**Background**

We are a small firm that builds inspection and cleaning robots to order, usually one for each customer. Our customers work in ventilation ducts and crawl spaces that a person can't enter. We need the base vehicle: a small tracked mobile robot, driven over a tether, that carries equipment on its back or a tool module at its front.

**Goals**

- Carry 50 kg on top, on the level and on 10 degree ramps.
- Reach 0.5 m/s.
- Climb 45 degrees without payload, where the floor gives enough grip.
- Turn on the spot with full payload at a floor friction of 0.6, and briefly on grippier floors.
- Work hard for 20 minutes at a stretch at 20 °C.
- Keep driving if it lands upside down.
- Pass over a heap 30 mm high and 120 mm wide between its tracks.
- Stop by a button on the robot or when supply is lost. On a 10 degree ramp with full payload it may then creep, at 0.2 m/s at most.
- Survive being dragged out by its tether with 1000 N.

**Constraints**

- At most 330 mm long, 320 mm wide and 140 mm high.
- Mass 8 kg.
- Supply from our existing control case: 36 V, 300 W at most, through an M12 hybrid connector.
- The front tool module is designed separately. It is 151 mm wide, has a 15.1 mm pivot hole in each side, and swings within 45 mm behind its pivot. It takes 12 V, data and video through a 15-way D-sub connector.
- Dust, oil and splashes, 0 to 50 °C.
- 40 robots a year.
- This is a premium product: reliability and easy repair count for more than cost.

# The design

**What the loads ask of a track**

With 50 kg on an 8 kg robot, each wheel carries 58 × 9.81 / 4 = 142 N. The hardest case is turning on the spot, when the belts scrub sideways under their wheels. With axles 171.45 mm apart and belts 261.5 mm apart, a track must push 2 × 0.6 × 142 × sin(atan(171.45/261.5)) = 93 N at a friction of 0.6. At a pitch radius of 54.6 mm that is 5.1 N·m. It becomes 6.8 N·m at 0.8 and 8.5 N·m at 1.0. Climbing 45 degrees empty takes under 2 N·m.

**Two motors in a narrow, low robot**

A 42 mm planetary gearmotor with encoder is 133 mm long. That length decides the layout.

| Choice | Taken | Rejected, and why |
|---|---|---|
| Motors | Across the body, one behind the other, 45 mm apart | End to end: 2 × 133 + 2 × 66.7 = 399 mm wide, over the 320 limit |
| Right track | Driven at the rear through an intermediate gear | Driven at the front: the tensioner would change the gears' centre distance |
| Track | Toothed belt | Flat belt: at 110 N in each run and a friction of 0.3 it passes 97 N; the peak needs 202 N |
| Tension | Front axle in an eccentric | Sliding axle: the module's pivot, on the same part, would move with it |
| Structure | One milled block | Bolted cheeks: more joints to align and seal |

Two cheeks, 41 mm thick and 101.6 mm high, stand either side of a cross body 50 mm high. The gears lie in the cheeks, the motors and electronics in the cross body. The fork at the front is 152 mm wide and leaves 50 mm behind the module's pivot. The belts stand above and below everything else, so the robot drives either way up. The payload rests on the cheeks' flat tops.

On an oily ramp it wouldn't stay there by itself: 10 degrees pull at it with 50 × 9.81 × sin 10° = 85 N, and a friction of 0.1 holds only 48 N. So a strap bar stands at each corner. The four bars fence in a foot 143 mm long and 211 mm wide; a smaller load stands on a board of that size. On each side a 15 mm strap runs lengthwise over the load and under the beams of two bars. If the tracks lock on a floor with a friction of 1, the load pushes with its own weight, 490 N, on two bars. Each bar's inner screw then shears at 245 / 5.03 = 49 MPa. The bars end 5.2 mm below the belts' tops, so they can stay on when the robot drives upside down.

**Drive: needed against available**

Each motor gives 2.7 N·m at 220 rpm. A 20:41 spur stage makes that 5.3 N·m rated and 11 N·m at the driver's limit, after mesh losses. Speed is 220 / 2.05 × 0.3429 / 60 = 0.61 m/s.

- Pinion teeth at the peak: 5.6 N·m / 12.5 mm = 448 N. With module 1.25, 10 mm width and a form factor of 0.32 they bend at 112 MPa.
- The intermediate gear's pin carries both meshes, 896 N. At the wall it bends at 896 × 9 / 98 = 82 MPa.
- The gearbox shaft alone centres the pinion. Its outer bearing sits in a bridge that floats until its screws are tightened, so nothing is located twice.
- The drive wheel sits on a 10 mm square. Its flats bear about 60 MPa at 11 N·m, from 11,000 / (4 × 11.9 × 3.4² / 3).
- A front axle's outer bearing carries about 0.65 kN when driving straight: 263 N of belt pull and weight, times 42.25 / 17. In a turn at a friction of 0.8 the floor's side force adds up to 0.8 × 145 × 62.5 / 17 = 427 N, with 145 N on each wheel at the finished robot's 9 kg.

**Belts and their tension**

A stock 54-tooth H belt on 27-tooth wheels sets the axle distance at 171.45 mm. Only the rear wheels have grooves; in front the belt's teeth ride on a plain tread. Turning the eccentric 45 degrees each way moves the front axle 1.5 × sin 45° = 1.06 mm either side of the middle. Three screws clamp it, reached through the wheel's holes. Its closed inner nose carries the module's 15 mm journal, concentric with the barrel, so tensioning doesn't move the pivot.

**Pieces and processes at 40 a year**

Moulds and casting patterns don't pay at this volume, so almost everything is milled or turned.

| Pieces | Material | Process and what it asks |
|---|---|---|
| Body | 6061-T6 | Milled in six set-ups; 9 mm corner radii in the bay |
| Side plates | 6061-T6 | Milled from plate |
| Wheels, flanges, motor plates | 6061-T6 | Turned, then milled or drilled; the drive wheel's inner flange is loose so that the cutter reaches the grooves |
| Eccentrics | 6061-T6, black anodised | Turned, seats bored off centre |
| Pinion bridges, strap bars | 6061-T6 | Milled |
| Axles, gear pin | 42CrMo4 | Turned and ground |
| Gears | 42CrMo4 | Turned and hobbed |
| Pivot bushes, wheel washers | Stainless 303 | Turned |
| Spacers, deck posts | Brass C360 | Turned |
| Deck | 5052-H32 | Laser cut, milled, painted |
| Deck gasket | Nitrile foam | Laser cut |
| Control board | FR4 | Six-layer circuit board |

Gearmotors, belts with their rubber tread, bearings, seals, connectors, screws and the load's two straps are bought.

**Keeping dirt out and heat moving**

Lip seals run on hardened sleeves. An O-ring closes each gear case, squeezed by 0.25 / 1.5 = 17 %. The deck sits metal to metal inside its foam gasket. Its screws stand inside the gasket too, so each has its own O-ring.

At its rating a motor loses 36 × 3.7 − 62 = 71 W. Gap filler under the motor leads that into the body.

**Power, stopping and the cord**

Each motor has a driver limited to 7.5 A. The controller is to hold the robot to 8.1 A in all, or 292 W. With the button out or supply lost, a relay lays 3.3 ohm across each motor. Energy returned downhill, at most 59 × 9.81 × sin 10° × 0.61 = 61 W, goes into a 15 ohm resistor rated 100 W, which draws 39.5² / 15 = 104 W while switched on.

The tether's cord goes round a 6 × 3 mm bar milled into the underside, so the connector takes no pull. At 1000 N straight back it bends at 1000 × 13/8 / 18 = 90 MPa. If the pull also points down, it reaches at most √(90² + (1000 × 13/8 / 9)²) = 202 MPa; 6061-T6 yields from 240.

**Cables, assembly and service**

The right motor's leads run in the valley between the motors; the left motor's turn back from its tail to the board. The deck's leads allow 95 mm of rise, and the deck is held 80 mm up while they are plugged in. No cable crosses a turning joint.

1. Press in the gear pin, dowels and bushes.
2. Slide in the drive axles and the gearmotors on their plates, then fit gears and bridges.
3. Close the side plates and insert the eccentrics.
4. Fit each belt with both its wheels, and tension it.
5. Inject the motor beds, fit the board, plug in and close the deck.
6. Screw on the strap bars, with the longer screws on the belts' side.

A gearmotor comes out sideways once its leads are unplugged, its track, strap bars, eccentric, side plate, bridge and gears are off, and its bed and thermistor are cut free.

**Check against the brief**

| Target | Verdict |
|---|---|
| 330 × 320 × 140 mm | Met: 297.5 (front axles fully forward) × 289.4 (over the wheel screws) × 125 |
| 8 kg | Missed: the pieces add up to about 9 kg. The metal to spare is mainly in the cheeks' solid fronts, which hold the nose down on 45 degrees. Can the buyer accept 9 kg, and more if 45 degrees takes ballast? |
| 50 kg, level and 10 degrees | Motors suffice: 59 × 9.81 × sin 10° / 2 × 0.0546 = 2.7 N·m against 5.3 rated; to be tested. The load must stand between the belts, which rise 11.7 mm above the cheeks. Four strap bars and two straps keep it there on an oily ramp |
| 0.5 m/s | Met up to rated torque with 36 V at the robot: 0.61. The tether's voltage drop has still to be taken off |
| Turn at friction 0.6 | To be tested: 5.2 N·m at the real mass against 5.3 rated, without the drag of seals and belts. If that takes more than 0.1, the gearing must be slower. Briefly at a friction of 1: 8.7 against 11 at the driver's limit |
| 45 degrees | To be tested; needs a belt friction of 1 |
| 20 minutes' hard work at 20 °C | To be tested; estimate 25 |
| Upside down | Free by layout; to be tested with the tether plugged in |
| 30 × 120 mm heap | Met: 37.5 high, 152 wide |
| Stop by button or lost supply, creep of 0.2 m/s | The relay brakes in both cases; creep to be tested, estimate 0.11 |
| 1000 N pull | Met by calculation: 202 MPa at worst against 240 |
| 36 V, 300 W | 292 W by the controller's limit; that program is still to be written. The M12 socket has two 6 A pins to a pole for the 8.1 A |
| Module | Fits; its journals are only 3 mm long and enter it by 2.5, so its load is to be tested. The D-sub is planned for 12 V at up to 1.5 A, data and video; current and pin-out must be agreed with the module's designer |
| Dust, oil, splashes, 0 to 50 °C | Sealing to be tested; at 50 °C the motors can't hold their rating, and the torque left to them must be worked out |
| Premium product, easy repair | Not costed. The board is reached by lifting the deck; a gearmotor needs its whole side stripped, and whether that is easy enough is for the buyer to say |

Trade-offs I accept:

- The cheeks are solid at the front. That costs mass but moves the mass centre forward, to an estimated 78 mm ahead of the rear axle and 62 mm high. The robot then tips at atan(78/62) = 51.5 degrees. On 45 degrees the front wheels carry only about 6 N, so starts must be gentle and the tether slack. The controller must therefore ramp each start, and each stop while backing down, at 0.5 m/s² at most, which takes 9 × 0.5 × 62 / 171.45 = 1.6 N off them. The tether's drag has to be measured against the rest; if it is too much, an empty fork needs ballast, which adds mass. The relay brakes without a ramp, so the robot must back down steep slopes at a crawl, at a speed still to be found by test.
- Floors with a friction above 0.6 allow only short turns under full payload.
- There is no holding brake.
- Only its press fit holds the intermediate gear's pin. Still open is a sum for the loosest H7/x6 fit under 896 N in a warm body.
- Fitting the module means taking off the tracks and eccentrics.
- Upside down, only 25.5 mm remains between the tether connector's nose and the floor, so the tether needs a low plug, which is neither chosen nor drawn yet.

The model below shows neither the straps, which come in the box, nor ballast nor the crawl limit for backing down; the two ramps, the relay and the rest of the board's circuit stand in it as notes. I hold back its release until both ramps and the current limit are programmed, the open sums are done, the tether's drag and the speed for backing down are known and the buyer has decided on the mass and the repair.

design.py (build123d, millimetres) builds the pieces and their assembly, and ends with product, the parts list, where each made piece names the folder of its shop programs. Its other words: bodies: what moves as one, the first standing still; joins: how the copies of a body hold; joints: a tree, each at 0 in the pose drawn; holds_by: the pair that keeps a setting, or hand, or load; stops: copies that meet at the end of a range; couples: gears, screws, belts and cables; rolls: how it runs on the floor; cables: drawn only; order: each copy with the way it comes from, and how far; show: about six seconds of the product at work; along: threaded on before the wire is fixed; in_place: wound, tied or threaded where it sits; carries: the load of its use; yearly: how many are made in a year; spec: the ratings, loads, sizes and flows of such a product; drives: what moves each axis; tools: tool points with their payload. Part 1 of 3:

FILE: design.py
"""ANATROLLER ARE-100: the base unit of a skid-steered duct crawler. x is to its right, y forward to the fork, z up."""
import math

from build123d import *


LEFT, RIGHT = -1, 1
SIDES = (LEFT, RIGHT)
LEAD = 0.5  # lead-in of bores, spigots and shaft ends
BREAK = 0.3  # broken edge
CLEAR = {2.5: 2.9, 3: 3.4, 4: 4.5, 6: 6.6}  # clearance holes by thread
SINK = {2.5: 5.6, 3: 6.72, 4: 8.96}  # countersinks for ISO 10642
PITCH = {2.5: 0.45, 3: 0.5, 4: 0.7, 5: 0.8, 6: 1}

# Tracks: ISO 5296 belts 270 H on ISO 5294 wheels
AXLE_Z = 62.5
BELT_PITCH, BELT_TEETH, WHEEL_TEETH = 12.7, 54, 27
BELT_W, TREAD_T = 12.7, 6
BELT_LINE = 0.69  # from the land between the teeth to the cords
TOOTH_H, TOOTH_TIP, FLANK = 2.29, 4.4, 20
GROOVE_H, GROOVE_W, GROOVE_R, TIP_R = 3.05, 4.2, 1.6, 1.6
PITCH_R = WHEEL_TEETH * BELT_PITCH / (2 * math.pi)
TOOTHED_R = PITCH_R - BELT_LINE
PLAIN_R = TOOTHED_R - TOOTH_H
WHEELBASE = (BELT_TEETH - WHEEL_TEETH) * BELT_PITCH / 2
FRONT_Y, REAR_Y = WHEELBASE / 2, -WHEELBASE / 2

# Body; its heights count from the axles
FORK_X, CHEEK_X, CHEEK_R, CHEEK_RIM = 76, 117, 50.8, 2
CROSS_Y, CROSS_H = (-127.5, 35.5), 50
EDGE_STOP, EDGE_OFF = 3.2, 1  # its broken edges run out short of the cheeks, on a cone whose axis lies outside the face
CASE_Y, CASE_R, CASE_FLOOR_X, CASE_LEAD = (-80, 16), 43.8, 84, 1.5  # gear case; the cheek is solid ahead of it
BAY_X, BAY_WALL, BAY_FLOOR, BAY_R = 73, 9, 3, 9  # motor bay
PLINTH_Y, PLINTH_Z = -70, -14  # raised floor under the board
CORD_Y, CORD_PITCH, CORD_POCKET = -91, 20, (14, 6.5)  # eye for the tether's pull cord: two pockets in the underside
CORD_TUNNEL = (13, 3.5, 4.5)  # behind the bar between the pockets, undercut from both: width, height, and the cutter's run
RECESS_X, RECESS_RIM, RECESS_R = 75.5, 1.5, 3.5
MOUNT_X, MOUNT_Y, MOUNT_DEEP = (84.6, 110), (-76.2, -63.5, 63.5, 76.2), 4  # M3 holes for accessories
STRAP_H, STRAP_BOSS, STRAP_STOP, STRAP_BEAM = 6.5, 9, 18, (5, 4)  # strap bars on the outermost of these holes: height, bosses, length of the outer boss, and the beam's width and thickness
STRAP_REACH = (MOUNT_X[1] - MOUNT_X[0]) / 2
DECK_Z = CROSS_H / 2
BAY_Y = (CROSS_Y[0] + BAY_WALL, CROSS_Y[1] - BAY_WALL)
CROSS_MID, CROSS_L = sum(CROSS_Y) / 2, CROSS_Y[1] - CROSS_Y[0]
CASE_MID, CASE_L = sum(CASE_Y) / 2, CASE_Y[1] - CASE_Y[0]
FLOOR_Z = BAY_FLOOR - DECK_Z

# Side plates
PLATE_T, PLATE_PLAY = 10, 0.08
PLATE_SKIN, PLATE_POCKET_R = {LEFT: 5, RIGHT: 3}, 38
AXLE_BOSS, BOSS_H = 35, 18.5
COLLAR_H, COLLAR_PLAY = 6, 0.1  # the collar that enters the gear case
RING_CORD, RING_GROOVE = 1.5, (2, 1.15)  # O-ring round the collar, and its groove: width, depth
DOWEL, DOWEL_Y, DOWEL_IN, DOWEL_PLAY = (4, 14), 129, 8, 0.03  # ISO 2338
DOWEL_SLOT = (6, 4.08)  # the rear dowel locates a plate; the front one stands in this slot and only keeps it from turning
RIM_SCREW_Y, RIM_SCREW_DEEP = (-45, 0, 45), 7
BLANKS = [(21.5, 33), (21.5, 2), (-45.5, 33)]  # tapped holes for an accessory's bracket in the left plate, each closed by a screw
RIM_SCREW_X, LAND_X = CHEEK_X - PLATE_T / 2, CHEEK_X - PLATE_T
PLATE_R, COLLAR_R = CHEEK_R - CHEEK_RIM - PLATE_PLAY, CASE_R - COLLAR_PLAY
DOWEL_DEEP = DOWEL[1] - DOWEL_IN + LEAD

# Deck and its fittings
DECK_T, DECK_PLAY = 3, 0.2
GASKET_W, GASKET_T, GASKET_FITTED = 2.3, 2, 1.3  # closed-cell nitrile foam, stuck into a rebate under the deck's edge
DECK_SCREW_X, DECK_SCREW_IN, DECK_SCREW_DEEP, DECK_SCREW_L = (-65, 0, 65), 6.5, 6.5, 8
HEAD_CORD, HEAD_GROOVE, HEAD_GROOVE_D = 0.7, 0.55, 3.6  # O-ring under a deck screw's head; radius and circle of its half-round groove in the cone
POST_X, POST_Y, POST_D, POST_H, POST_FOOT = 69.5, (-72.5, 17.5), 4.8, 9, (6.5, 0.5)
BUTTON_AT, BEZEL, BUTTON, BUTTON_TRAVEL = (-66, -90.5), (14, 7), (11, 4.5), 2.5
BUTTON_NECK, BUTTON_DEEP = 10, 14
LAMP_X, LAMP_Y, LAMP_RIM, LAMP_HOLE, LAMP_TOP = -69.5, (-108, -100.5), (5.8, 1), 4.8, 3.3
SOCKET_AT, SOCKET_HEX, SOCKET_NOSE = (62.5, -92.5), (17, 3.5), (12, 12)
SOCKET_NECK, SOCKET_DEEP = 12, 8
POWER_PINS, SIGNAL_PINS = (-1.9, 4, 2.4, 1), (2.5, 1.5, 1.5, 0.6)  # four each: their middle toward the front, pitches, diameter
CAP_D, CAP_TOP, CAP_H, CAP_SKIN, STRAP_W, STRAP_TURN = 15, 20.5, 13.5, 1.2, 4, 238
DSUB_Y, DSUB_POSTS, DSUB_FLANGE, DSUB_SHELL = 20, 33.3, (39.2, 12.5, 0.8), (26, 9, 6)  # IEC 60807-3, size A
DSUB_BACK = (27.5, 10.7, 4.5)
JACK_POST = (4.75, 5.5, 7)  # across flats, height, stud
PANEL_PLAY, NUT_T = 0.2, 2
LEDGE_Z = DECK_Z - DECK_T
HEAD_GROOVE_Z = (HEAD_GROOVE_D - SINK[2.5]) / 2
DECK_SIZE = (2 * (RECESS_X - DECK_PLAY), CROSS_L - 2 * (RECESS_RIM + DECK_PLAY))
GASKET_OPENING = (DECK_SIZE[0] - 2 * GASKET_W, DECK_SIZE[1] - 2 * GASKET_W, RECESS_R - GASKET_W)
DECK_SCREWS = [(x, y) for y in (CROSS_Y[0] + DECK_SCREW_IN, CROSS_Y[1] - DECK_SCREW_IN) for x in DECK_SCREW_X]
POSTS = [(side * POST_X, y) for y in POST_Y for side in SIDES]
JACK_POSTS = [(side * DSUB_POSTS / 2, DSUB_Y) for side in SIDES]
LAMPS = [(LAMP_X, y) for y in LAMP_Y]

# Wheels; their widths count outward from the inner flange
WHEEL_X, WHEEL_W, WHEEL_D = 121, 19, 114.3
INNER_FLANGE, OUTER_FLANGE = 3, 2.5
DISH_D, DISH_DEEP = 57, 0.8
EYE_D, EYE_CIRCLE, EYES = 14.5, 39, 3
WASHER_SEAT, WASHER_SEAT_DEEP, WASHER_D, WASHER_T = 15, 3, 14.7, 2.5  # the washer spans the bore
KEY_HOLE, SET_SCREW_Z = 6.5, 10  # way through the tread to the set screw
SPIGOT_D, HUB_Z = 76, 1
SQUARE, SQUARE_PLAY = 10, 0.1  # across the flats of the drive wheel's bore, which carry the torque; its round corners centre it
FLANGE_CIRCLE, FLANGE_SCREWS, FLANGE_SCREW_DEEP = 90, 6, 6.5
REAR_TURN, FRONT_TURN = 180, 144  # where the set screws point
BELT_X = WHEEL_X + (INNER_FLANGE + WHEEL_W - OUTER_FLANGE) / 2
WASHER_Z = WHEEL_W - DISH_DEEP - WASHER_SEAT_DEEP

# Axles and bearings, all with two rubber seals: bore, outside, width
WALL_BEARING = (15, 28, 7)  # 6902: the drive axle's inner one, which floats in the wall of the motor bay
AXLE_BEARING = (12, 28, 8)  # 6001: its outer one, held in the side plate, both of a front axle, and a pinion's
REAR_SEAL, FRONT_SEAL, SEAL_SEAT = (15, 26, 7), (15, 30, 7), 7.5
SLEEVE = (12, 15, 12.5)
DRIVE_AXLE_X, FRONT_AXLE_X = 75.5, 84.5
SHOULDER_D, GEAR_SEAT, SLIP, BEARING_PRESS, END_PLAY = 17, 14, 0.02, 0.01, 0.2
FRONT_SHOULDER_D, AXLE_THREAD = 16, 12
KEY = (10, 5, 3, 2.3)  # DIN 6885: length, side, depth in the shaft, depth in the hub
BEARING_CLIP = (29.4, 1.3, 1.2)  # DIN 472: groove, its width, ring
BEARING_X = CHEEK_X - SEAL_SEAT - AXLE_BEARING[2]
AXLE_END_X = WHEEL_X + WASHER_Z - LEAD
FLAT_R, FLAT_L = (SQUARE - SQUARE_PLAY) / 2, WASHER_Z - HUB_Z

# Each front axle runs in an eccentric, which tensions the belt. Its closed nose stands in the fork as the second module's pivot
NOSE_D, STUB_D, STUB_L, BUSH_D, BUSH_STEP = 21, 15, 3, 28, (24.5, 0.4)
BUSH_L, BUSH_RIM, BUSH_PRESS, NOSE_PLAY = 4, (32, 1), 0.04, 0.1
ECCENTRIC, TAKE_UP = 1.5, 45  # the axle's distance below the barrel's axis, and the turn each way
BARREL_D, BARREL_PLAY, BARREL_RELIEF = 36, 0.04, (24, 1)
CLAMP_D, CLAMP_T, CLAMP_SUNK, CLAMP_PLAY = 56, 3, 2, 0.4  # its slotted flange
CLAMP_CIRCLE, CLAMP_SCREWS, CLAMP_DEEP, LEVER_HOLE = 45, 3, 10.5, 3
FRONT_SEAL_X = 120
CLAMP_X, BARREL_X = CHEEK_X - CLAMP_SUNK, FORK_X + BUSH_L

# Spur stage in each cheek
MODULE, BACKLASH, PRESSURE = 1.25, 0.1, 20
PINION_TEETH, GEAR_TEETH, MIDDLE_TEETH = 20, 41, 36
GEAR_X, GEAR_W, GEAR_GAP = 87.5, 10, 1
PINION_HUB, PINION_PLAY = (15, 2.5), 0.05
BRIDGE_H, BRIDGE_LEG, BRIDGE_LIP = 24, 11, (24, 1)  # the bridge over a pinion, which holds its bearing
BRIDGE_TURN, BRIDGE_GRIP, BRIDGE_COUNTERBORE = 120, 17, 6.5  # the line of its two legs, and their screws' seats
MIDDLE_BEARING, MIDDLE_LIP = (8, 22, 7), (19.5, 1)  # 608
MIDDLE_PRESS = 0.02  # its outer ring turns with the gear, and is pressed into an M7 seat
MIDDLE_CLIP, PIN_CLIP = (23, 1.1, 1), (7.6, 0.9, 0.8)  # DIN 472 and DIN 471: groove, its width, ring
PIN_D, PIN_PRESS, PIN_IN, PIN_COLLAR, PIN_END = 10, 0.04, 11, 12, 1.5  # H7/x6 through the whole wall, which stays tight in the warm aluminium
PIN_JOURNAL = MIDDLE_BEARING[0] - SLIP / 2
MIDDLE_Y = REAR_Y + MODULE * (GEAR_TEETH + MIDDLE_TEETH) / 2
MOTOR_Y = {LEFT: REAR_Y + MODULE * (GEAR_TEETH + PINION_TEETH) / 2, RIGHT: MIDDLE_Y + MODULE * (MIDDLE_TEETH + PINION_TEETH) / 2}
SPACER_L = BEARING_X - GEAR_X - GEAR_W
BRIDGE_ARCH, PINION_SHOULDER = GEAR_W + 2 * GEAR_GAP, GEAR_W + GEAR_GAP + BRIDGE_LIP[1]
BRIDGE_X, PINION_END = GEAR_X - GEAR_GAP, PINION_SHOULDER + AXLE_BEARING[2]
MIDDLE_BEARING_Z = GEAR_W - MIDDLE_LIP[1] - MIDDLE_BEARING[2]
PIN_SHOULDER = GEAR_X + MIDDLE_BEARING_Z - CASE_FLOOR_X

# Gearmotors and their plates
GEARBOX, MOTOR, ENCODER_L = (42, 50), (41.8, 67), 14
MOTOR_PILOT, MOTOR_CIRCLE, MOTOR_THREAD = (25, 2.5), 32, 10
SHAFT_D, SHAFT_L, SHAFT_FLAT, SHAFT_FLAT_L = 8, 22, 1, 16
GROMMET, GROMMET_Z = (14, 5, 2), 8.5  # where the leads leave the encoder's cap
MOTOR_RPM, MOTOR_TORQUE, MOTOR_PEAK, MESH_EFFICIENCY = 220, 2.7, 5.6, 0.98  # the peak is at the driver's limit
MOTOR_VOLTS, MOTOR_RATED = 36, 3.7
FLUX_RING = (MOTOR[0] + 0.16, 40, 87)  # diameter, length, and its middle behind the gearbox's face
MOTOR_BED = (28, 8, 115)  # gap filler between a gearmotor and the bay's floor: width, and from where to where behind the face
THERMISTOR, THERMISTOR_TURN = (4, 10, 2.5), 50  # across, along, high; on the flux ring, this far from its top toward the rear
MOTOR_X, MOTOR_BORE, SPIGOT_PLAY = 78, 42.4, 0.04
MOTOR_PLATE_D, MOTOR_PLATE_BORE, MOTOR_PLATE_CIRCLE, MOTOR_PLATE_DEEP = 56.5, 21, 50, 6.5
MOTOR_PLATE_T = BRIDGE_X - MOTOR_X
MOTOR_L = GEARBOX[1] + MOTOR[1] + ENCODER_L + GROMMET[2]
BRIDGE_FLANK = math.degrees(math.acos((AXLE_BOSS - BRIDGE_LEG) / MOTOR_PLATE_CIRCLE))
PILOT_SEAT = (MOTOR_PILOT[0] + SPIGOT_PLAY, MOTOR_PILOT[1] + 0.2)

# Control board
BOARD, BOARD_R, BOARD_Y = (136, 46, 1.6), 5, -94
BOARD_HOLES = [(x, y) for y, middle in ((-17.5, 0), (17.5, -11)) for x in (-62, middle, 62)]
BOARD_HOLE, STANDOFF, STANDOFF_DEEP = 3.2, (5.5, 5, 5), 6  # standoff: across flats, height, stud
PLUGS = {"supply": (-22.5, -16.8), "right motor": (13, 10), "left motor": (49, 10), "right encoder": (12, 19.5), "left encoder": (50, 19.5),
         "thermistors": (64.5, -7), "module": (-28.6, 19), "tether": (-45, 19.5), "button": (-54.3, 19.5), "lamps": (-55.2, -16.5)}
PLUG_H = {**dict.fromkeys(PLUGS, 6), "module": 7, "supply": 10, "left motor": 11, "right motor": 11}
PLUG_PITCH = {"PH": 2, "ZH": 1.5, "PicoBlade": 1.25}  # by series
DRIVER, DRIVER_AT = (15.9, 11, 3.4), {"left": (47.5, -13), "right": (14.5, -13)}  # JEDEC MO-166, under the board
DRIVER_PINS, DRIVER_PITCH, DRIVER_SPAN, DRIVER_LEAD = 36, 0.65, 14.2, (0.3, 0.25)
HEAT_PAD = (18, 14, 2)  # squeezed between a driver's slug and the body
BOARD_Z = PLINTH_Z + STANDOFF[1]

# Three power resistors lie under the board, screwed into a tray in the raised floor
RESISTOR, RESISTOR_HOLE = (15.9, 21, 5), (3.6, 5.5)  # JEDEC TO-247; its hole, and how far that is from the end
RESISTOR_LEG, RESISTOR_PITCH, RESISTOR_REACH = (1.2, 0.6, 2.4), 10.9, 21  # legs: width, thickness, height; bent up this far from the hole
RESISTOR_AT = {name: (-14 - 17 * k, -15) for k, name in enumerate(("left brake", "right brake", "chopper"))}
BRAKE_OHMS, CHOPPER_OHMS = 3.3, 15
TRAY, ACCESS_HOLE, LEG_HOLE = (54, 36.5, 2.5), 6.5, 1.6  # the board has holes for the screws' heads and for the legs
TRAY_AT, TRAY_Z = (RESISTOR_AT["right brake"][0], BAY_Y[0] + TRAY[1] / 2), PLINTH_Z - TRAY[2]

# Wiring
DECK_LIFT = 80  # the deck is held this far over its seat while its leads are plugged in
LOOM_Z = (13.5, 19.3)  # power leads and signal leads, which run under the deck in the valley between the motors
SOCKET_TAG, SWITCH_TAG, LAMP_LEAD = DECK_Z - SOCKET_DEEP - 3, DECK_Z - BUTTON_DEEP - 4, DECK_Z + LAMP_TOP - 9.2
DSUB_CUP = (-4.1, DSUB_Y + 1.4, DECK_Z - DSUB_BACK[2] - 2.3)

UP = (Align.CENTER, Align.CENTER, Align.MIN)
DOWN = (Align.CENTER, Align.CENTER, Align.MAX)


def polar(r, degrees):
    return r * math.cos(math.radians(degrees)), r * math.sin(math.radians(degrees))


def bolt_circle(d, count, start=45):
    return [polar(d / 2, start + k * 360 / count) for k in range(count)]


def motor_plate_screws():
    """Two that hold the plate alone, then two that go through the bridge's legs."""
    return bolt_circle(MOTOR_PLATE_CIRCLE, 2, -BRIDGE_TURN) + bolt_circle(MOTOR_PLATE_CIRCLE, 2, BRIDGE_TURN)


def clamp_screws(up=1):
    """Their places (y, height) round the eccentric's barrel, the first one under it; up = -1 counts the height downward."""
    return [(FRONT_Y + u, up * (ECCENTRIC + v)) for u, v in bolt_circle(CLAMP_CIRCLE, CLAMP_SCREWS, -90)]


def half_section(*corners):
    """The sketch of a turned piece, from its corners (radius, height) or (radius, height, chamfer)."""
    with BuildSketch(Plane.XZ) as section:
        Polygon(*[corner[:2] for corner in corners], align=None)
        for r, z, size in (corner for corner in corners if len(corner) == 3):
            chamfer(section.vertices().sort_by_distance((r, z, 0))[0], size)
    return section.sketch


def gear_outline(teeth):
    """Involute teeth, the first one on +x."""
    pitch = MODULE * teeth / 2
    base, root, tip = pitch * math.cos(math.radians(PRESSURE)), pitch - 1.25 * MODULE, pitch + MODULE

    def half_angle(r):
        involute = lambda at: math.tan(math.acos(base / at)) - math.acos(base / at)
        return math.degrees((math.pi * MODULE - BACKLASH) / (4 * pitch) + involute(pitch) - involute(r))

    radii = [base + (tip - base) * (k / 5) ** 1.5 for k in range(6)]
    step, foot = 360 / teeth, half_angle(base)
    with BuildSketch() as outline:
        with BuildLine():
            for at in (k * step for k in range(teeth)):
                for side in SIDES:
                    Line(polar(root, at + side * foot), polar(base, at + side * foot))
                    Spline([polar(r, at + side * half_angle(r)) for r in radii])
                ThreePointArc(polar(tip, at - half_angle(tip)), polar(tip, at), polar(tip, at + half_angle(tip)))
                ThreePointArc(polar(root, at + foot), polar(root, at + step / 2), polar(root, at + step - foot))
        make_face()
    return outline.sketch


def d_outline(long, wide, radius):
    """The D of a D-sub connector, its long side toward -y."""
    with BuildSketch() as outline:
        Trapezoid(long + radius / 3, wide, 80)
        fillet(outline.vertices(), radius)
    return outline.sketch


def cheek_face(side, x):
    """A plane across the axles that looks out of that side, with its own x forward."""
    return Plane((side * x, 0, 0), x_dir=(0, 1, 0), z_dir=(side, 0, 0))


# Made pieces


def make_body():
    with BuildPart() as body:
        with BuildSketch(cheek_face(LEFT, FORK_X), cheek_face(RIGHT, FORK_X)):
            SlotCenterToCenter(WHEELBASE, 2 * CHEEK_R)
        extrude(amount=CHEEK_X - FORK_X)
        chamfer(body.edges().filter_by(Axis.X, reverse=True), BREAK)
        with Locations((0, CROSS_MID)):
            Box(2 * FORK_X, CROSS_L, CROSS_H)
        for up in (1, -1):
            with BuildSketch(Plane((0, CROSS_MID, up * DECK_Z), x_dir=(1, 0, 0), z_dir=(0, 0, up))):
                with GridLocations(0, CROSS_L + 2 * EDGE_OFF, 1, 2):
                    SlotCenterToCenter(2 * (FORK_X - EDGE_STOP), 2 * (EDGE_OFF + BREAK))
            extrude(amount=-LEAD, taper=45, mode=Mode.SUBTRACT)

        # motor bay and the recess for the deck
        with BuildSketch(Plane.XY.offset(FLOOR_Z)):
            with Locations((0, (PLINTH_Y + BAY_Y[1]) / 2)):
                RectangleRounded(2 * BAY_X, BAY_Y[1] - PLINTH_Y, BAY_R)
        extrude(amount=PLINTH_Z - FLOOR_Z, mode=Mode.SUBTRACT)
        with BuildSketch(Plane.XY.offset(PLINTH_Z)):
            with Locations((0, CROSS_MID)):
                RectangleRounded(2 * BAY_X, BAY_Y[1] - BAY_Y[0], BAY_R)
        extrude(amount=DECK_Z - PLINTH_Z, mode=Mode.SUBTRACT)
        with BuildSketch(Plane.XY.offset(LEDGE_Z)):
            with Locations((0, CROSS_MID)):
                RectangleRounded(2 * RECESS_X, CROSS_L - 2 * RECESS_RIM, RECESS_R)
        extrude(amount=DECK_Z - LEDGE_Z, mode=Mode.SUBTRACT)
        with BuildSketch(Plane((0, CROSS_MID, DECK_Z))):
            RectangleRounded(2 * (RECESS_X + BREAK), CROSS_L - 2 * (RECESS_RIM - BREAK), RECESS_R + BREAK)
        extrude(amount=-BREAK, taper=45, mode=Mode.SUBTRACT)
        with Locations(*[(x, y, LEDGE_Z) for x, y in DECK_SCREWS]):
            Hole(2.5 / 2, DECK_SCREW_DEEP)
        with Locations(*[(x, BOARD_Y + y, PLINTH_Z) for x, y in BOARD_HOLES]):
            Cylinder(3 / 2, STANDOFF_DEEP, align=DOWN, mode=Mode.SUBTRACT)

        # tray for the power resistors
        with BuildSketch(Plane((*TRAY_AT, PLINTH_Z))):
            RectangleRounded(*TRAY[:2], BAY_R)
        extrude(amount=-TRAY[2], mode=Mode.SUBTRACT)
        with Locations(*[(x, BOARD_Y + y, TRAY_Z) for x, y in RESISTOR_AT.values()]):
            Cylinder(3 / 2, STANDOFF_DEEP, align=DOWN, mode=Mode.SUBTRACT)

        # eye for the pull cord, which takes the tether's pull off the socket; the cord goes round the bar between the pockets
        with Locations((0, CORD_Y, -DECK_Z)):
            with GridLocations(0, CORD_PITCH, 1, 2):
                Cylinder(CORD_POCKET[0] / 2, CORD_POCKET[1], align=UP, mode=Mode.SUBTRACT)
                Cone(CORD_POCKET[0] / 2 + LEAD, CORD_POCKET[0] / 2, LEAD, align=UP, mode=Mode.SUBTRACT)
        with BuildSketch(Plane((0, CORD_Y, CORD_POCKET[1] - DECK_Z))):
            with GridLocations(0, CORD_PITCH - CORD_TUNNEL[2], 1, 2):
                SlotCenterToCenter(CORD_TUNNEL[2], CORD_TUNNEL[0], rotation=90)
        extrude(amount=-CORD_TUNNEL[1], mode=Mode.SUBTRACT)

        for side in SIDES:
            # rebate for the side plate, and the gear case, whose mouth leads the O-ring in at 30 degrees
            with BuildSketch(cheek_face(side, CHEEK_X)):
                SlotCenterToCenter(WHEELBASE, 2 * (CHEEK_R - CHEEK_RIM))
            extrude(amount=-PLATE_T, mode=Mode.SUBTRACT)
            with BuildSketch(cheek_face(side, CHEEK_X)):
                SlotCenterToCenter(WHEELBASE, 2 * (CHEEK_R - CHEEK_RIM + BREAK))
            extrude(amount=-BREAK, taper=45, mode=Mode.SUBTRACT)
            with BuildSketch(cheek_face(side, LAND_X)):
                with Locations((CASE_MID, 0)):
                    SlotCenterToCenter(CASE_L, 2 * CASE_R)
            extrude(amount=CASE_FLOOR_X - LAND_X, mode=Mode.SUBTRACT)
            with BuildSketch(cheek_face(side, LAND_X)):
                with Locations((CASE_MID, 0)):
                    SlotCenterToCenter(CASE_L, 2 * (CASE_R + CASE_LEAD * math.tan(math.radians(30))))
            extrude(amount=-CASE_LEAD, taper=30, mode=Mode.SUBTRACT)

            # bearing seat, motor bore, and on the right the seat of the pin
            bores = [(REAR_Y, WALL_BEARING[1], 0), (MOTOR_Y[side], MOTOR_BORE, LEAD), *[(MIDDLE_Y, PIN_D, 0)] * (side == RIGHT)]
            with Locations(cheek_face(side, CASE_FLOOR_X)):
                for y, d, overrun in bores:
                    with Locations((y, 0)):
                        Cylinder(d / 2, CASE_FLOOR_X - BAY_X + overrun, align=DOWN, mode=Mode.SUBTRACT)
                        Cone(d / 2, d / 2 + LEAD, LEAD, align=DOWN, mode=Mode.SUBTRACT)
                with Locations(*[(MOTOR_Y[side] + u, v) for u, v in motor_plate_screws()]):
                    Cylinder(3 / 2, MOTOR_PLATE_DEEP, align=DOWN, mode=Mode.SUBTRACT)

            # the eccentric's bore with its clamp screws, and the dowels
            with Locations(cheek_face(side, LAND_X)):
                with Locations((FRONT_Y, side * ECCENTRIC)):
                    Cylinder(BARREL_D / 2, LAND_X - BARREL_X + BUSH_RIM[1], align=DOWN, mode=Mode.SUBTRACT)
                    Cylinder(BUSH_D / 2, LAND_X - FORK_X, align=DOWN, mode=Mode.SUBTRACT)
                    Cone(BARREL_D / 2, BARREL_D / 2 + LEAD, LEAD, align=DOWN, mode=Mode.SUBTRACT)
                with Locations(*clamp_screws(side)):
                    Cylinder(4 / 2, CLAMP_DEEP, align=DOWN, mode=Mode.SUBTRACT)
                with GridLocations(2 * DOWEL_Y, 0, 2, 1):
                    Cylinder(DOWEL[0] / 2, DOWEL_IN, align=DOWN, mode=Mode.SUBTRACT)
                    Cone(DOWEL[0] / 2, DOWEL[0] / 2 + BREAK, BREAK, align=DOWN, mode=Mode.SUBTRACT)

            # screws through the rim, and the holes for accessories
            for up in (1, -1):
                with Locations(*[Plane((side * RIM_SCREW_X, y, up * CHEEK_R), z_dir=(0, 0, up)) for y in RIM_SCREW_Y]):
                    CounterSinkHole(CLEAR[3] / 2, SINK[3] / 2, CHEEK_RIM + LEAD, 90)
            for x, d, deep in zip(MOUNT_X, (3, CLEAR[3]), (MOUNT_DEEP, CHEEK_RIM)):
                with Locations(*[(side * x, y, CHEEK_R) for y in MOUNT_Y]):
                    CounterSinkHole(d / 2, d / 2 + BREAK, deep, 90)
    return body.part


def side_plate(side):
    """The outer face lies on z = 0, and y is up; x points forward on the right plate and to the rear on the left one."""
    seat, groove = SEAL_SEAT + AXLE_BEARING[2], BEARING_CLIP[1]
    with BuildPart() as plate:
        with BuildSketch():
            SlotCenterToCenter(WHEELBASE, 2 * PLATE_R)
        extrude(amount=-PLATE_T)
        chamfer(plate.edges().group_by(Axis.Z)[0], LEAD)

        # collar with the O-ring's groove, and the pocket inside it
        with BuildSketch(Plane((side * CASE_MID, 0, -PLATE_T))):
            SlotCenterToCenter(CASE_L, 2 * COLLAR_R)
        extrude(amount=-COLLAR_H)
        chamfer(plate.edges().group_by(Axis.Z)[0], LEAD)
        with BuildSketch(Plane((side * CASE_MID, 0, -PLATE_T - COLLAR_H / 2))):
            SlotCenterToCenter(CASE_L, 2 * CASE_R)
            SlotCenterToCenter(CASE_L, 2 * (COLLAR_R - RING_GROOVE[1]), mode=Mode.SUBTRACT)
        extrude(amount=RING_GROOVE[0] / 2, both=True, mode=Mode.SUBTRACT)
        with BuildSketch(Plane((side * CASE_MID, 0, -PLATE_SKIN[side]))):
            SlotCenterToCenter(CASE_L, 2 * PLATE_POCKET_R)
        extrude(amount=-BOSS_H, mode=Mode.SUBTRACT)

        # seats of the drive axle's seal and bearing
        with Locations((side * REAR_Y, 0)):
            Cylinder(AXLE_BOSS / 2, BOSS_H, align=DOWN)
            Cylinder(REAR_SEAL[1] / 2, BOSS_H, align=DOWN, mode=Mode.SUBTRACT)
            Cone(REAR_SEAL[1] / 2, REAR_SEAL[1] / 2 + LEAD, LEAD, align=DOWN, mode=Mode.SUBTRACT)
            with Locations((0, 0, -SEAL_SEAT)):
                Cylinder(AXLE_BEARING[1] / 2, BOSS_H, align=DOWN, mode=Mode.SUBTRACT)
            with Locations((0, 0, -seat)):
                Cylinder(BEARING_CLIP[0] / 2, groove, align=DOWN, mode=Mode.SUBTRACT)
            with Locations((0, 0, -BOSS_H)):
                Cone(AXLE_BEARING[1] / 2 + LEAD, AXLE_BEARING[1] / 2, LEAD, align=UP, mode=Mode.SUBTRACT)

        # way for the eccentric and its screws, and the dowels' hole and slot
        with Locations((side * FRONT_Y, ECCENTRIC)):
            CounterBoreHole((BARREL_D + CLAMP_PLAY) / 2, (CLAMP_D + CLAMP_PLAY) / 2, CLAMP_SUNK)
        with Locations(*[(side * y, z) for y, z in clamp_screws()]):
            Hole(CLEAR[4] / 2)
        with Locations((-side * DOWEL_Y, 0, -PLATE_T)):
            Cylinder((DOWEL[0] + DOWEL_PLAY) / 2, DOWEL_DEEP, align=UP, mode=Mode.SUBTRACT)
            Cone(DOWEL[0] / 2 + LEAD, DOWEL[0] / 2, LEAD, align=UP, mode=Mode.SUBTRACT)
        with BuildSketch(Plane((side * DOWEL_Y, 0, -PLATE_T))):
            SlotOverall(*DOWEL_SLOT)
        extrude(amount=DOWEL_DEEP, mode=Mode.SUBTRACT)
        chamfer(plate.edges(Select.LAST).group_by(Axis.Z)[0], LEAD)

        for up in (1, -1):
            with Locations(*[Plane((x, up * PLATE_R, RIM_SCREW_X - CHEEK_X), z_dir=(0, up, 0)) for x in RIM_SCREW_Y]):
                Cylinder(3 / 2, RIM_SCREW_DEEP, align=DOWN, mode=Mode.SUBTRACT)
        with Locations(*[Plane((x, PLATE_R, MOUNT_X[1] - CHEEK_X), z_dir=(0, 1, 0)) for x in MOUNT_Y]):
            Cylinder(3 / 2, RIM_SCREW_DEEP, align=DOWN, mode=Mode.SUBTRACT)
    return plate.part


def make_right_side_plate():
    return side_plate(RIGHT)


def make_left_side_plate():
    blank = side_plate(LEFT)
    with BuildPart() as plate:
        add(blank)
        with Locations(*[(-y, z) for y, z in BLANKS]):
            CounterSinkHole(2.5 / 2, SINK[2.5] / 2, PLATE_SKIN[LEFT], 90)
    return plate.part


def make_eccentric():
    """The flange's seat lies on z = 0, the barrel's axis on z, and the axle toward +x."""
    barrel, nose = (BARREL_D - BARREL_PLAY) / 2, (NOSE_D - NOSE_PLAY) / 2
    top, end, face, shoulder = (x - CLAMP_X for x in (FRONT_SEAL_X, BARREL_X + END_PLAY, FORK_X, FRONT_AXLE_X - END_PLAY / 2))
    with BuildPart() as eccentric:
        revolve(half_section((0, face - STUB_L), (STUB_D / 2, face - STUB_L, LEAD), (STUB_D / 2, face), (nose, face, LEAD), (nose, end), (barrel, end, LEAD), (barrel, 0),
                             (CLAMP_D / 2, 0, BREAK), (CLAMP_D / 2, CLAMP_T, BREAK), (BARREL_D / 2, CLAMP_T), (BARREL_D / 2, top), (0, top)), Axis.Z)

        # seats of the bearings, their circlip and the seal
        with Locations((ECCENTRIC, 0, top)):
            Cylinder(BARREL_RELIEF[0] / 2, top - shoulder + BARREL_RELIEF[1], align=DOWN, mode=Mode.SUBTRACT)
            Cylinder(AXLE_BEARING[1] / 2, top - shoulder, align=DOWN, mode=Mode.SUBTRACT)
            Cylinder(FRONT_SEAL[1] / 2, FRONT_SEAL[2], align=DOWN, mode=Mode.SUBTRACT)
            Cone(FRONT_SEAL[1] / 2, FRONT_SEAL[1] / 2 + LEAD, LEAD, align=DOWN, mode=Mode.SUBTRACT)
        with Locations((ECCENTRIC, 0, top - FRONT_SEAL[2])):
            Cone(AXLE_BEARING[1] / 2, AXLE_BEARING[1] / 2 + BREAK, BREAK, align=DOWN, mode=Mode.SUBTRACT)
        with Locations((ECCENTRIC, 0, BEARING_X + AXLE_BEARING[2] - CLAMP_X)):
            Cylinder(BEARING_CLIP[0] / 2, BEARING_CLIP[1], align=UP, mode=Mode.SUBTRACT)

        # slots for the clamp screws; between them, holes for the pin that turns it through an eye of the wheel
        with BuildSketch():
            for k in range(CLAMP_SCREWS):
                SlotArc(CenterArc((0, 0), CLAMP_CIRCLE / 2, k * 360 / CLAMP_SCREWS - TAKE_UP, 2 * TAKE_UP, mode=Mode.PRIVATE), CLEAR[4])
            with PolarLocations(CLAMP_CIRCLE / 2, CLAMP_SCREWS, 180):
                Circle(LEVER_HOLE / 2)
        extrude(amount=CLAMP_T, mode=Mode.SUBTRACT)
    return eccentric.part


def make_pivot_bush():
    """The bright ring round the pivot, on which the second module bears; its face in the fork is z = 0."""
    seat, rim = (BUSH_D + BUSH_PRESS) / 2, BUSH_L - BUSH_RIM[1]
    with BuildPart() as bush:
        revolve(half_section((NOSE_D / 2, BUSH_STEP[1], BREAK), (BUSH_STEP[0] / 2, BUSH_STEP[1]), (BUSH_STEP[0] / 2, 0), (seat, 0, LEAD), (seat, rim),
                             (BUSH_RIM[0] / 2, rim), (BUSH_RIM[0] / 2, BUSH_L), (NOSE_D / 2, BUSH_L, BREAK)), Axis.Z)
    return bush.part


def deck_holes():
    """The round holes for the fittings, as (place, diameter)."""
    return [(BUTTON_AT, BUTTON_NECK + PANEL_PLAY), (SOCKET_AT, SOCKET_NECK + PANEL_PLAY), *[(at, LAMP_HOLE) for at in LAMPS], *[(at, CLEAR[3]) for at in POSTS + JACK_POSTS]]


def dsub_window():
    return d_outline(DSUB_BACK[0] + 2 * PANEL_PLAY, DSUB_BACK[1] + 2 * PANEL_PLAY, 3)


def gasket_outline():
    with BuildSketch() as outline:
        with Locations((0, CROSS_MID)):
            RectangleRounded(*DECK_SIZE, RECESS_R)
            RectangleRounded(*GASKET_OPENING, mode=Mode.SUBTRACT)
    return outline.sketch


def make_deck():
    """The top lies on z = 0. Inside the gasket's rebate it sits on the body's ledge, which sets the squeeze."""
    window, rebate = dsub_window(), gasket_outline()
    with BuildPart() as deck:
        with BuildSketch():
            with Locations((0, CROSS_MID)):
                RectangleRounded(*DECK_SIZE, RECESS_R)
            with Locations((0, DSUB_Y)):
                add(window, mode=Mode.SUBTRACT)
        extrude(amount=-DECK_T)
        chamfer(deck.faces().sort_by(Axis.Z)[-1].outer_wire().edges(), BREAK)
        with BuildSketch(Plane.XY.offset(-DECK_T)):
            add(rebate)
        extrude(amount=GASKET_FITTED, mode=Mode.SUBTRACT)
        for at, d in deck_holes():
            with Locations(at):
                Hole(d / 2)
        with Locations(*DECK_SCREWS):
            CounterSinkHole(CLEAR[2.5] / 2, SINK[2.5] / 2, counter_sink_angle=90)
    return deck.part


def make_deck_gasket():
    outline = gasket_outline()
    with BuildPart() as gasket:
        extrude(outline, GASKET_T)
    return gasket.part


def make_deck_post():
    # Tapped M3 right through, for light accessories
    with BuildPart() as post:
        revolve(half_section((3 / 2, 0), (POST_FOOT[0] / 2, 0), (POST_FOOT[0] / 2, POST_FOOT[1]), (POST_D / 2, POST_FOOT[1]),
                             (POST_D / 2, POST_H, BREAK), (3 / 2, POST_H)), Axis.Z)
    return post.part


def make_strap_bar():
    """Its foot lies on z = 0, and x points out to the belt. The strap goes under the beam. The inner boss stops the load lengthwise, the longer outer one sideways."""
    with BuildPart() as bar:
        with Locations((0, 0, STRAP_H)):
            Box(2 * STRAP_REACH, *STRAP_BEAM, align=DOWN)
        chamfer(bar.edges().filter_by(Axis.X), 1)  # spares the strap
        for x, long in ((-STRAP_REACH, STRAP_BOSS), (STRAP_REACH, STRAP_STOP)):
            with BuildSketch():
                with Locations((x, 0)):
                    RectangleRounded(STRAP_BOSS, long, 1)
            extrude(amount=STRAP_H)
        with Locations((-STRAP_REACH, 0, STRAP_H), (STRAP_REACH, 0, STRAP_H)):
            CounterSinkHole(CLEAR[3] / 2, SINK[3] / 2, counter_sink_angle=90)
    return bar.part


def wheel_face(bore):
    """The corners that both wheels share, from the outer flange over the dished face and through the bore."""
    dish = WHEEL_W - DISH_DEEP
    return [(WHEEL_D / 2, WHEEL_W - OUTER_FLANGE, BREAK), (WHEEL_D / 2, WHEEL_W, BREAK), (DISH_D / 2, WHEEL_W), (DISH_D / 2 - DISH_DEEP, dish),
            (WASHER_SEAT / 2, dish, BREAK), (WASHER_SEAT / 2, WASHER_Z), (bore / 2, WASHER_Z), (bore / 2, HUB_Z, (AXLE_BEARING[0] - bore) / 2 + BREAK)]


def drilled_wheel(blank):
    """Three eyes; the key reaches the set screw through the tread and the first eye."""
    with BuildPart() as wheel:
        add(blank)
        with PolarLocations(EYE_CIRCLE / 2, EYES):
            Hole(EYE_D / 2)
        chamfer(wheel.edges(Select.LAST).filter_by(GeomType.CIRCLE), BREAK)
        with Locations(Plane((0, 0, SET_SCREW_Z), z_dir=(1, 0, 0))):
            Cylinder(6 / 2, EYE_CIRCLE / 2, align=UP, mode=Mode.SUBTRACT)
            with Locations((0, 0, EYE_CIRCLE / 2)):
                Cylinder(KEY_HOLE / 2, WHEEL_D / 2, align=UP, mode=Mode.SUBTRACT)
    return wheel.part


def wheel_teeth():
    """The ring of teeth to ISO 5294, with a groove on +x."""
    deep = GROOVE_H + 1
    wide = GROOVE_W / 2 + deep * math.tan(math.radians(FLANK))
    with BuildSketch() as groove:
        with Locations((TOOTHED_R - GROOVE_H, 0)):
            Polygon((0, -GROOVE_W / 2), (deep, -wide), (deep, wide), (0, GROOVE_W / 2), align=None)
        fillet(groove.vertices().group_by(Axis.X)[0], GROOVE_R)
    with BuildSketch() as teeth:
        Circle(TOOTHED_R)
        with PolarLocations(0, WHEEL_TEETH):
            add(groove.sketch, mode=Mode.SUBTRACT)
        fillet(teeth.vertices().group_by(SortBy.DISTANCE, tol_digits=3)[-1], TIP_R)
        Circle(SPIGOT_D / 2 - 1, mode=Mode.SUBTRACT)
    return teeth.sketch


def square_bore():
    """A square whose corners are the axle's round."""
    with BuildSketch() as bore:
        Circle(AXLE_BEARING[0] / 2)
        Rectangle(SQUARE, SQUARE, mode=Mode.INTERSECT)
    return bore.sketch


def make_drive_wheel():
    teeth, bore, spigot = wheel_teeth(), square_bore(), (SPIGOT_D - SPIGOT_PLAY) / 2
    with BuildPart() as wheel:
        revolve(half_section((spigot, HUB_Z, LEAD), (spigot, WHEEL_W - OUTER_FLANGE), *wheel_face(SQUARE)), Axis.Z)
        with BuildSketch(Plane.XY.offset(INNER_FLANGE)):
            add(teeth)
        extrude(amount=WHEEL_W - OUTER_FLANGE - INNER_FLANGE)
        extrude(bore, WASHER_Z, mode=Mode.SUBTRACT)
        with Locations(*[(x, y, INNER_FLANGE) for x, y in bolt_circle(FLANGE_CIRCLE, FLANGE_SCREWS, 30)]):
            Cylinder(3 / 2, FLANGE_SCREW_DEEP, align=UP, mode=Mode.SUBTRACT)
    return drilled_wheel(wheel.part)


def make_wheel_flange():
    # A ring of its own, so that the cutter reaches the drive wheel's grooves
    with BuildPart() as flange:
        revolve(half_section((SPIGOT_D / 2, 0), (WHEEL_D / 2, 0, BREAK), (WHEEL_D / 2, INNER_FLANGE, BREAK), (SPIGOT_D / 2, INNER_FLANGE, LEAD)), Axis.Z)
        with Locations(*[Plane((x, y, 0), z_dir=(0, 0, -1)) for x, y in bolt_circle(FLANGE_CIRCLE, FLANGE_SCREWS, 30)]):
            CounterSinkHole(CLEAR[3] / 2, SINK[3] / 2, counter_sink_angle=90)
    return flange.part


def make_front_wheel():
    with BuildPart() as wheel:
        revolve(half_section((SPIGOT_D / 2 - HUB_Z, HUB_Z), (SPIGOT_D / 2, 0), (WHEEL_D / 2, 0, BREAK), (WHEEL_D / 2, INNER_FLANGE, BREAK),
                             (PLAIN_R, INNER_FLANGE), (PLAIN_R, WHEEL_W - OUTER_FLANGE), *wheel_face(AXLE_BEARING[0])), Axis.Z)
    return drilled_wheel(wheel.part)


def make_wheel_washer():
    with BuildPart() as washer:
        revolve(half_section((CLEAR[6] / 2, 0), (WASHER_D / 2, 0), (WASHER_D / 2, WASHER_T, BREAK), (CLEAR[6] / 2, WASHER_T)), Axis.Z)
    return washer.part


def axle_steps(driven):
    """The diameters of an axle from its inner end out, each with the length at which it ends."""
    if driven:
        start, steps = DRIVE_AXLE_X, [(WALL_BEARING[0] + BEARING_PRESS, FORK_X + WALL_BEARING[2]), (SHOULDER_D, GEAR_X), (GEAR_SEAT - SLIP, BEARING_X - LEAD)]
    else:
        start, steps = FRONT_AXLE_X, [(AXLE_BEARING[0] + BEARING_PRESS, FRONT_AXLE_X + AXLE_BEARING[2]), (FRONT_SHOULDER_D, BEARING_X)]
    return [(d, x - start) for d, x in [*steps, (AXLE_BEARING[0] - SLIP, AXLE_END_X)]]


def axle_flats(driven):
    """A drive axle ends in a square, a front axle in one flat for the set screw."""
    return 4 if driven else 1


def plain_axle(driven):
    with BuildPart() as axle:
        start = 0
        for d, end in axle_steps(driven):
            with Locations((0, 0, start)):
                Cylinder(d / 2, end - start, align=UP)
            start = end
        ends = axle.edges().filter_by(GeomType.CIRCLE).group_by(Axis.Z)
        chamfer(ends[0] + ends[-1], LEAD)
        with Locations((0, 0, end)):
            Hole(6 / 2, AXLE_THREAD)
            with PolarLocations(FLAT_R + SQUARE / 2, axle_flats(driven)):
                Box(SQUARE, SQUARE, FLAT_L, align=DOWN, mode=Mode.SUBTRACT)
    return axle.part


def make_front_axle():
    return plain_axle(False)


def make_drive_axle():
    blank = plain_axle(True)
    with BuildPart() as axle:
        add(blank)
        with BuildSketch(Plane((GEAR_SEAT / 2 - KEY[2], 0, GEAR_X + GEAR_W / 2 - DRIVE_AXLE_X), x_dir=(0, 0, 1), z_dir=(1, 0, 0))):
            SlotOverall(KEY[0], KEY[1])
        extrude(amount=KEY[1], mode=Mode.SUBTRACT)
    return axle.part


def make_gear_spacer():
    with BuildPart() as spacer:
        revolve(half_section((GEAR_SEAT / 2, 0), (SHOULDER_D / 2, 0), (SHOULDER_D / 2, SPACER_L, BREAK), (GEAR_SEAT / 2, SPACER_L, BREAK)), Axis.Z)
    return spacer.part


def make_axle_gear():
    with BuildPart() as gear:
        extrude(gear_outline(GEAR_TEETH), GEAR_W)
        Hole(GEAR_SEAT / 2)
        Cone(GEAR_SEAT / 2 + LEAD, GEAR_SEAT / 2, LEAD, align=UP, mode=Mode.SUBTRACT)
        Box(GEAR_SEAT / 2 + KEY[3], KEY[1], GEAR_W, align=(Align.MIN, Align.CENTER, Align.MIN), mode=Mode.SUBTRACT)
    return gear.part


def pinion_bore():
    """A D, so that the shaft's flat carries the torque."""
    with BuildSketch() as bore:
        Circle((SHAFT_D + PINION_PLAY) / 2)
        with Locations((SHAFT_D - SHAFT_FLAT + PINION_PLAY / 2, 0)):
            Rectangle(SHAFT_D, SHAFT_D, mode=Mode.SUBTRACT)
    return bore.sketch

def make_pinion():
    """The gearbox's shaft centres it, and is free to slide in it. Its one bearing sets it lengthwise and takes half of the teeth's force."""
    teeth, bore, (hub, tail) = gear_outline(PINION_TEETH), pinion_bore(), PINION_HUB
    with BuildPart() as pinion:
        extrude(teeth, GEAR_W)
        with Locations((0, 0, -tail)):
            Cylinder(hub / 2, tail + PINION_SHOULDER, align=UP)
            Cylinder((AXLE_BEARING[0] + BEARING_PRESS) / 2, tail + PINION_END, align=UP)
        ends = pinion.edges().filter_by(GeomType.CIRCLE).group_by(Axis.Z)
        chamfer(ends[0] + ends[-1], LEAD)
        with BuildSketch(Plane.XY.offset(-tail)):
            add(bore)
        extrude(amount=tail + PINION_END, mode=Mode.SUBTRACT)
        with Locations((0, 0, -tail)):
            Cone(SHAFT_D / 2 + LEAD, SHAFT_D / 2 - SHAFT_FLAT, SHAFT_FLAT + LEAD, align=UP, mode=Mode.SUBTRACT)
    return pinion.part


def bridge_outline():
    """Straight flanks from the bearing's boss to the two legs."""
    boss, leg, reach = AXLE_BOSS / 2, BRIDGE_LEG / 2, MOTOR_PLATE_CIRCLE / 2
    (a, b), (u, v) = polar(boss, BRIDGE_FLANK), polar(leg, BRIDGE_FLANK)
    with BuildSketch() as outline:
        Polygon((-a, -b), (a, -b), (reach + u, -v), (reach + u, v), (a, b), (-a, b), (-reach - u, v), (-reach - u, -v), align=None)
        Circle(boss)
        with GridLocations(MOTOR_PLATE_CIRCLE, 0, 2, 1):
            Circle(leg)
    return outline.sketch


def make_pinion_bridge():
    """Its feet stand on the motor plate, at z = 0. Nothing but the pinion centres it: it can move 0.2 each way on its two screws,
    which are tightened once it has found its place. So its bearing lies in line with the gearbox's shaft."""
    outline, shoulder = bridge_outline(), BRIDGE_ARCH + BRIDGE_LIP[1]
    with BuildPart() as bridge:
        with BuildSketch(Plane.XY.offset(BRIDGE_ARCH)):
            add(outline)
        extrude(amount=BRIDGE_H - BRIDGE_ARCH)
        with GridLocations(MOTOR_PLATE_CIRCLE, 0, 2, 1):
            Cylinder(BRIDGE_LEG / 2, BRIDGE_ARCH, align=UP)
        with Locations((0, 0, BRIDGE_H)):
            with GridLocations(MOTOR_PLATE_CIRCLE, 0, 2, 1):
                CounterBoreHole(CLEAR[3] / 2, BRIDGE_COUNTERBORE / 2, BRIDGE_H - BRIDGE_GRIP)
            CounterBoreHole(BRIDGE_LIP[0] / 2, AXLE_BEARING[1] / 2, BRIDGE_H - shoulder)
            Cone(AXLE_BEARING[1] / 2, AXLE_BEARING[1] / 2 + LEAD, LEAD, align=DOWN, mode=Mode.SUBTRACT)
        with Locations((0, 0, shoulder + AXLE_BEARING[2])):
            Cylinder(BEARING_CLIP[0] / 2, BEARING_CLIP[1], align=UP, mode=Mode.SUBTRACT)
    return bridge.part


def make_middle_gear():
    """Its circlip lies on the inner side of the bearing and the pin's on the outer, so that the two never meet."""
    seat = (MIDDLE_BEARING[1] - MIDDLE_PRESS) / 2
    with BuildPart() as gear:
        extrude(gear_outline(MIDDLE_TEETH), GEAR_W)
        Hole(MIDDLE_LIP[0] / 2)
        Cylinder(seat, GEAR_W - MIDDLE_LIP[1], align=UP, mode=Mode.SUBTRACT)
        Cone(seat + BREAK, seat, BREAK, align=UP, mode=Mode.SUBTRACT)
        with Locations((0, 0, MIDDLE_BEARING_Z)):
            Cylinder(MIDDLE_CLIP[0] / 2, MIDDLE_CLIP[1], align=DOWN, mode=Mode.SUBTRACT)
    return gear.part


def make_gear_pin():
    """Pressed into the right cheek up to its collar, which lies on z = 0."""
    shank, journal, groove = (PIN_D + PIN_PRESS) / 2, PIN_JOURNAL / 2, PIN_SHOULDER + MIDDLE_BEARING[2]
    end = groove + PIN_CLIP[1] + PIN_END
    with BuildPart() as pin:
        revolve(half_section((0, -PIN_IN), (shank, -PIN_IN, LEAD), (shank, 0), (PIN_COLLAR / 2, 0), (PIN_COLLAR / 2, PIN_SHOULDER), (journal, PIN_SHOULDER),
                             (journal, groove), (PIN_CLIP[0] / 2, groove), (PIN_CLIP[0] / 2, groove + PIN_CLIP[1]), (journal, groove + PIN_CLIP[1]),
                             (journal, end, LEAD), (0, end)), Axis.Z)
    return pin.part


def make_motor_plate():
    """The gearmotor's face lies on z = 0; the pinion's hub runs clear in the bore."""
    spigot, shoulder, bore = (MOTOR_BORE - SPIGOT_PLAY) / 2, CASE_FLOOR_X - MOTOR_X, MOTOR_PLATE_BORE / 2
    with BuildPart() as plate:
        revolve(half_section((PILOT_SEAT[0] / 2, 0, BREAK), (spigot, 0, LEAD), (spigot, shoulder), (MOTOR_PLATE_D / 2, shoulder), (MOTOR_PLATE_D / 2, MOTOR_PLATE_T, BREAK),
                             (bore, MOTOR_PLATE_T, BREAK), (bore, PILOT_SEAT[1]), (PILOT_SEAT[0] / 2, PILOT_SEAT[1])), Axis.Z)
        with Locations((0, 0, MOTOR_PLATE_T)):
            with PolarLocations(MOTOR_CIRCLE / 2, 4, 45):
                CounterSinkHole(CLEAR[4] / 2, SINK[4] / 2, counter_sink_angle=90)
            with Locations(*motor_plate_screws()):
                Hole(CLEAR[3] / 2)
    return plate.part


def make_control_board():
    with BuildPart() as board:
        with BuildSketch():
            RectangleRounded(BOARD[0], BOARD[1], BOARD_R)
            with Locations(*BOARD_HOLES):
                Circle(BOARD_HOLE / 2, mode=Mode.SUBTRACT)
            with Locations(*RESISTOR_AT.values()):
                Circle(ACCESS_HOLE / 2, mode=Mode.SUBTRACT)
                with Locations(*[(side * RESISTOR_PITCH / 2, RESISTOR_REACH) for side in SIDES]):
                    Circle(LEG_HOLE / 2, mode=Mode.SUBTRACT)
        extrude(amount=BOARD[2])
    return board.part


# Bought pieces


def belt_place(s):
    """The point on the belt's cords that lies s forward from the top of the drive wheel, with its y pointing out."""
    half = BELT_TEETH * BELT_PITCH / 2
    laps, s = divmod(s, half)
    bend = math.degrees(max(s - WHEELBASE, 0) / PITCH_R)
    return Rot(0, 0, 180 * laps) * Pos(min(s, WHEELBASE) - WHEELBASE / 2, 0) * Rot(0, 0, -bend) * Pos(0, PITCH_R)


def make_belt():
    sunk, first = 0.5, -WHEEL_TEETH / 4 % 1  # one tooth lies straight behind the drive axle
    root = TOOTH_TIP / 2 + (TOOTH_H + sunk) * math.tan(math.radians(FLANK))
    tip, land = -BELT_LINE - TOOTH_H, sunk - BELT_LINE
    with BuildPart() as belt:
        with BuildSketch():
            SlotCenterToCenter(WHEELBASE, 2 * (AXLE_Z - TREAD_T))
            SlotCenterToCenter(WHEELBASE, 2 * TOOTHED_R, mode=Mode.SUBTRACT)
            with Locations(*[belt_place((first + k) * BELT_PITCH) for k in range(BELT_TEETH)]):
                Polygon((-TOOTH_TIP / 2, tip), (TOOTH_TIP / 2, tip), (root, land), (-root, land), align=None)
        extrude(amount=BELT_W / 2, both=True)
    return belt.part


def make_belt_tread():
    """The soft rubber that comes vulcanised on the belt's back."""
    with BuildPart() as tread:
        with BuildSketch():
            SlotCenterToCenter(WHEELBASE, 2 * AXLE_Z)
            SlotCenterToCenter(WHEELBASE, 2 * (AXLE_Z - TREAD_T), mode=Mode.SUBTRACT)
        extrude(amount=BELT_W / 2, both=True)
    return tread.part


def make_gearbox():
    with BuildPart() as box:
        Cylinder(GEARBOX[0] / 2, GEARBOX[1], align=DOWN)
        chamfer(box.edges().filter_by(GeomType.CIRCLE), 0.4)
        with BuildSketch(Plane.XY.offset(-MOTOR_THREAD - 1), Plane.XY.offset(2 - GEARBOX[1])):
            Circle(GEARBOX[0] / 2)
            Circle(GEARBOX[0] / 2 - 0.4, mode=Mode.SUBTRACT)
        extrude(amount=0.5, mode=Mode.SUBTRACT)  # joints of front cover, ring gear and motor flange
        Cylinder(MOTOR_PILOT[0] / 2, MOTOR_PILOT[1], align=UP)
        with PolarLocations(MOTOR_CIRCLE / 2, 4, 45):
            Hole(4 / 2, MOTOR_THREAD)
        Hole(SHAFT_D / 2 + 0.1, MOTOR_THREAD)
    return box.part


def make_motor():
    with BuildPart() as motor:
        with Locations((0, 0, -GEARBOX[1])):
            Cylinder(MOTOR[0] / 2, MOTOR[1], align=DOWN)
        fillet(motor.edges().group_by(Axis.Z)[0], 0.03 * MOTOR[0])
        with Locations((0, 0, -FLUX_RING[2])):
            Cylinder(FLUX_RING[0] / 2, FLUX_RING[1])
        with Locations((0, 0, -GEARBOX[1] - MOTOR[1])):
            Cylinder(0.45 * MOTOR[0], ENCODER_L, align=DOWN)  # encoder under its cap
        with BuildSketch(Plane.XY.offset(-MOTOR_L)):
            with Locations((0, -GROMMET_Z)):
                SlotOverall(*GROMMET[:2])
        extrude(amount=GROMMET[2])
    return motor.part


def make_motor_shaft():
    with BuildPart() as shaft:
        with Locations((0, 0, SHAFT_L)):
            Cylinder(SHAFT_D / 2, SHAFT_L + MOTOR_THREAD, align=DOWN)
        chamfer(shaft.edges().group_by(Axis.Z)[-1], 0.4)
        with Locations((SHAFT_D - SHAFT_FLAT, 0, SHAFT_L)):
            Box(SHAFT_D, SHAFT_D, SHAFT_FLAT_L, align=DOWN, mode=Mode.SUBTRACT)
    return shaft.part


def make_motor_bed():
    """Injected under the gearmotor once that is screwed in, and cures soft. It lies in the gearmotor's frame, where y points down."""
    wide, start, end = MOTOR_BED
    top, motor = math.sqrt((MOTOR[0] / 2) ** 2 - (wide / 2 - LEAD) ** 2), make_motor()
    with BuildPart() as bed:
        with Locations((0, top, -start)):
            Box(wide, -FLOOR_Z - top, end - start, align=(Align.CENTER, Align.MIN, Align.MAX))
        Cylinder(GEARBOX[0] / 2, GEARBOX[1], align=DOWN, mode=Mode.SUBTRACT)
        add(motor, mode=Mode.SUBTRACT)
    return bed.part


def make_thermistor():
    """With the thermal epoxy that beds it on the flux ring, whose axis is z; it stands toward -y."""
    wide, long, high = THERMISTOR
    with BuildPart() as thermistor:
        with BuildSketch(Plane.XZ.offset(FLUX_RING[0] / 2 + high)):
            RectangleRounded(wide, long, 1)
        extrude(amount=-2 * high)
        fillet(thermistor.edges().group_by(Axis.Y)[0], 0.5)
        Cylinder(FLUX_RING[0] / 2, FLUX_RING[1], mode=Mode.SUBTRACT)
    return thermistor.part


def make_inner_ring(bore, outside, width):
    with BuildPart() as ring:
        Cylinder(bore / 2 + 0.16 * (outside - bore), width, align=UP)
        Hole(bore / 2)
    return ring.part


def make_outer_ring(bore, outside, width):
    """With the balls and the seals, which lie a little below the faces."""
    r, seal, lip = outside / 2, outside / 2 - 0.14 * (outside - bore), bore / 2 + 0.16 * (outside - bore) + 0.1
    with BuildPart() as ring:
        revolve(half_section((lip, BREAK), (seal, BREAK), (seal, 0), (r, 0, BREAK), (r, width, BREAK), (seal, width), (seal, width - BREAK), (lip, width - BREAK)), Axis.Z)
    return ring.part


def make_seal_sleeve():
    with BuildPart() as sleeve:
        revolve(half_section((SLEEVE[0] / 2, 0), (SLEEVE[1] / 2, 0, BREAK), (SLEEVE[1] / 2, SLEEVE[2], BREAK), (SLEEVE[0] / 2, SLEEVE[2])), Axis.Z)
    return sleeve.part


def make_shaft_seal(shaft, outside, w):
    """The air side lies on z = 0."""
    r, room = shaft / 2, (outside - shaft) / 2
    case = [(0.93, 0), (1, 0.1), (1, 0.9), (0.93, 1), (0.76, 1), (0.72, 0.95), (0.72, 0.28)]
    lip = [(0.3, 0.28), (0.25, 0.42), (0.3, 0.56), (0.3, 0.76), (0.36, 0.8), (0.36, 0.88), (0.3, 0.95), (0.23, 0.95), (0, 0.72), (0.205, 0.28), (0.22, 0)]
    with BuildPart() as seal:
        revolve(half_section(*[(r + a * room, b * w) for a, b in case], *[(r + a * w, b * w) for a, b in lip]), Axis.Z)
    return seal.part


def make_side_o_ring():
    """As it lies, a little stretched, on the floor of its groove; its middle is z = 0."""
    (rear, front), r = CASE_Y, COLLAR_R - RING_GROOVE[1] + RING_CORD / 2
    with BuildPart() as ring:
        with BuildLine():
            Line((rear, -r), (front, -r))
            ThreePointArc((front, -r), (front + r, 0), (front, r))
            Line((front, r), (rear, r))
            ThreePointArc((rear, r), (rear - r, 0), (rear, -r))
        with BuildSketch(Plane.YZ.offset(rear)):
            with Locations((-r, 0)):
                Circle(RING_CORD / 2)
        sweep()
    return ring.part
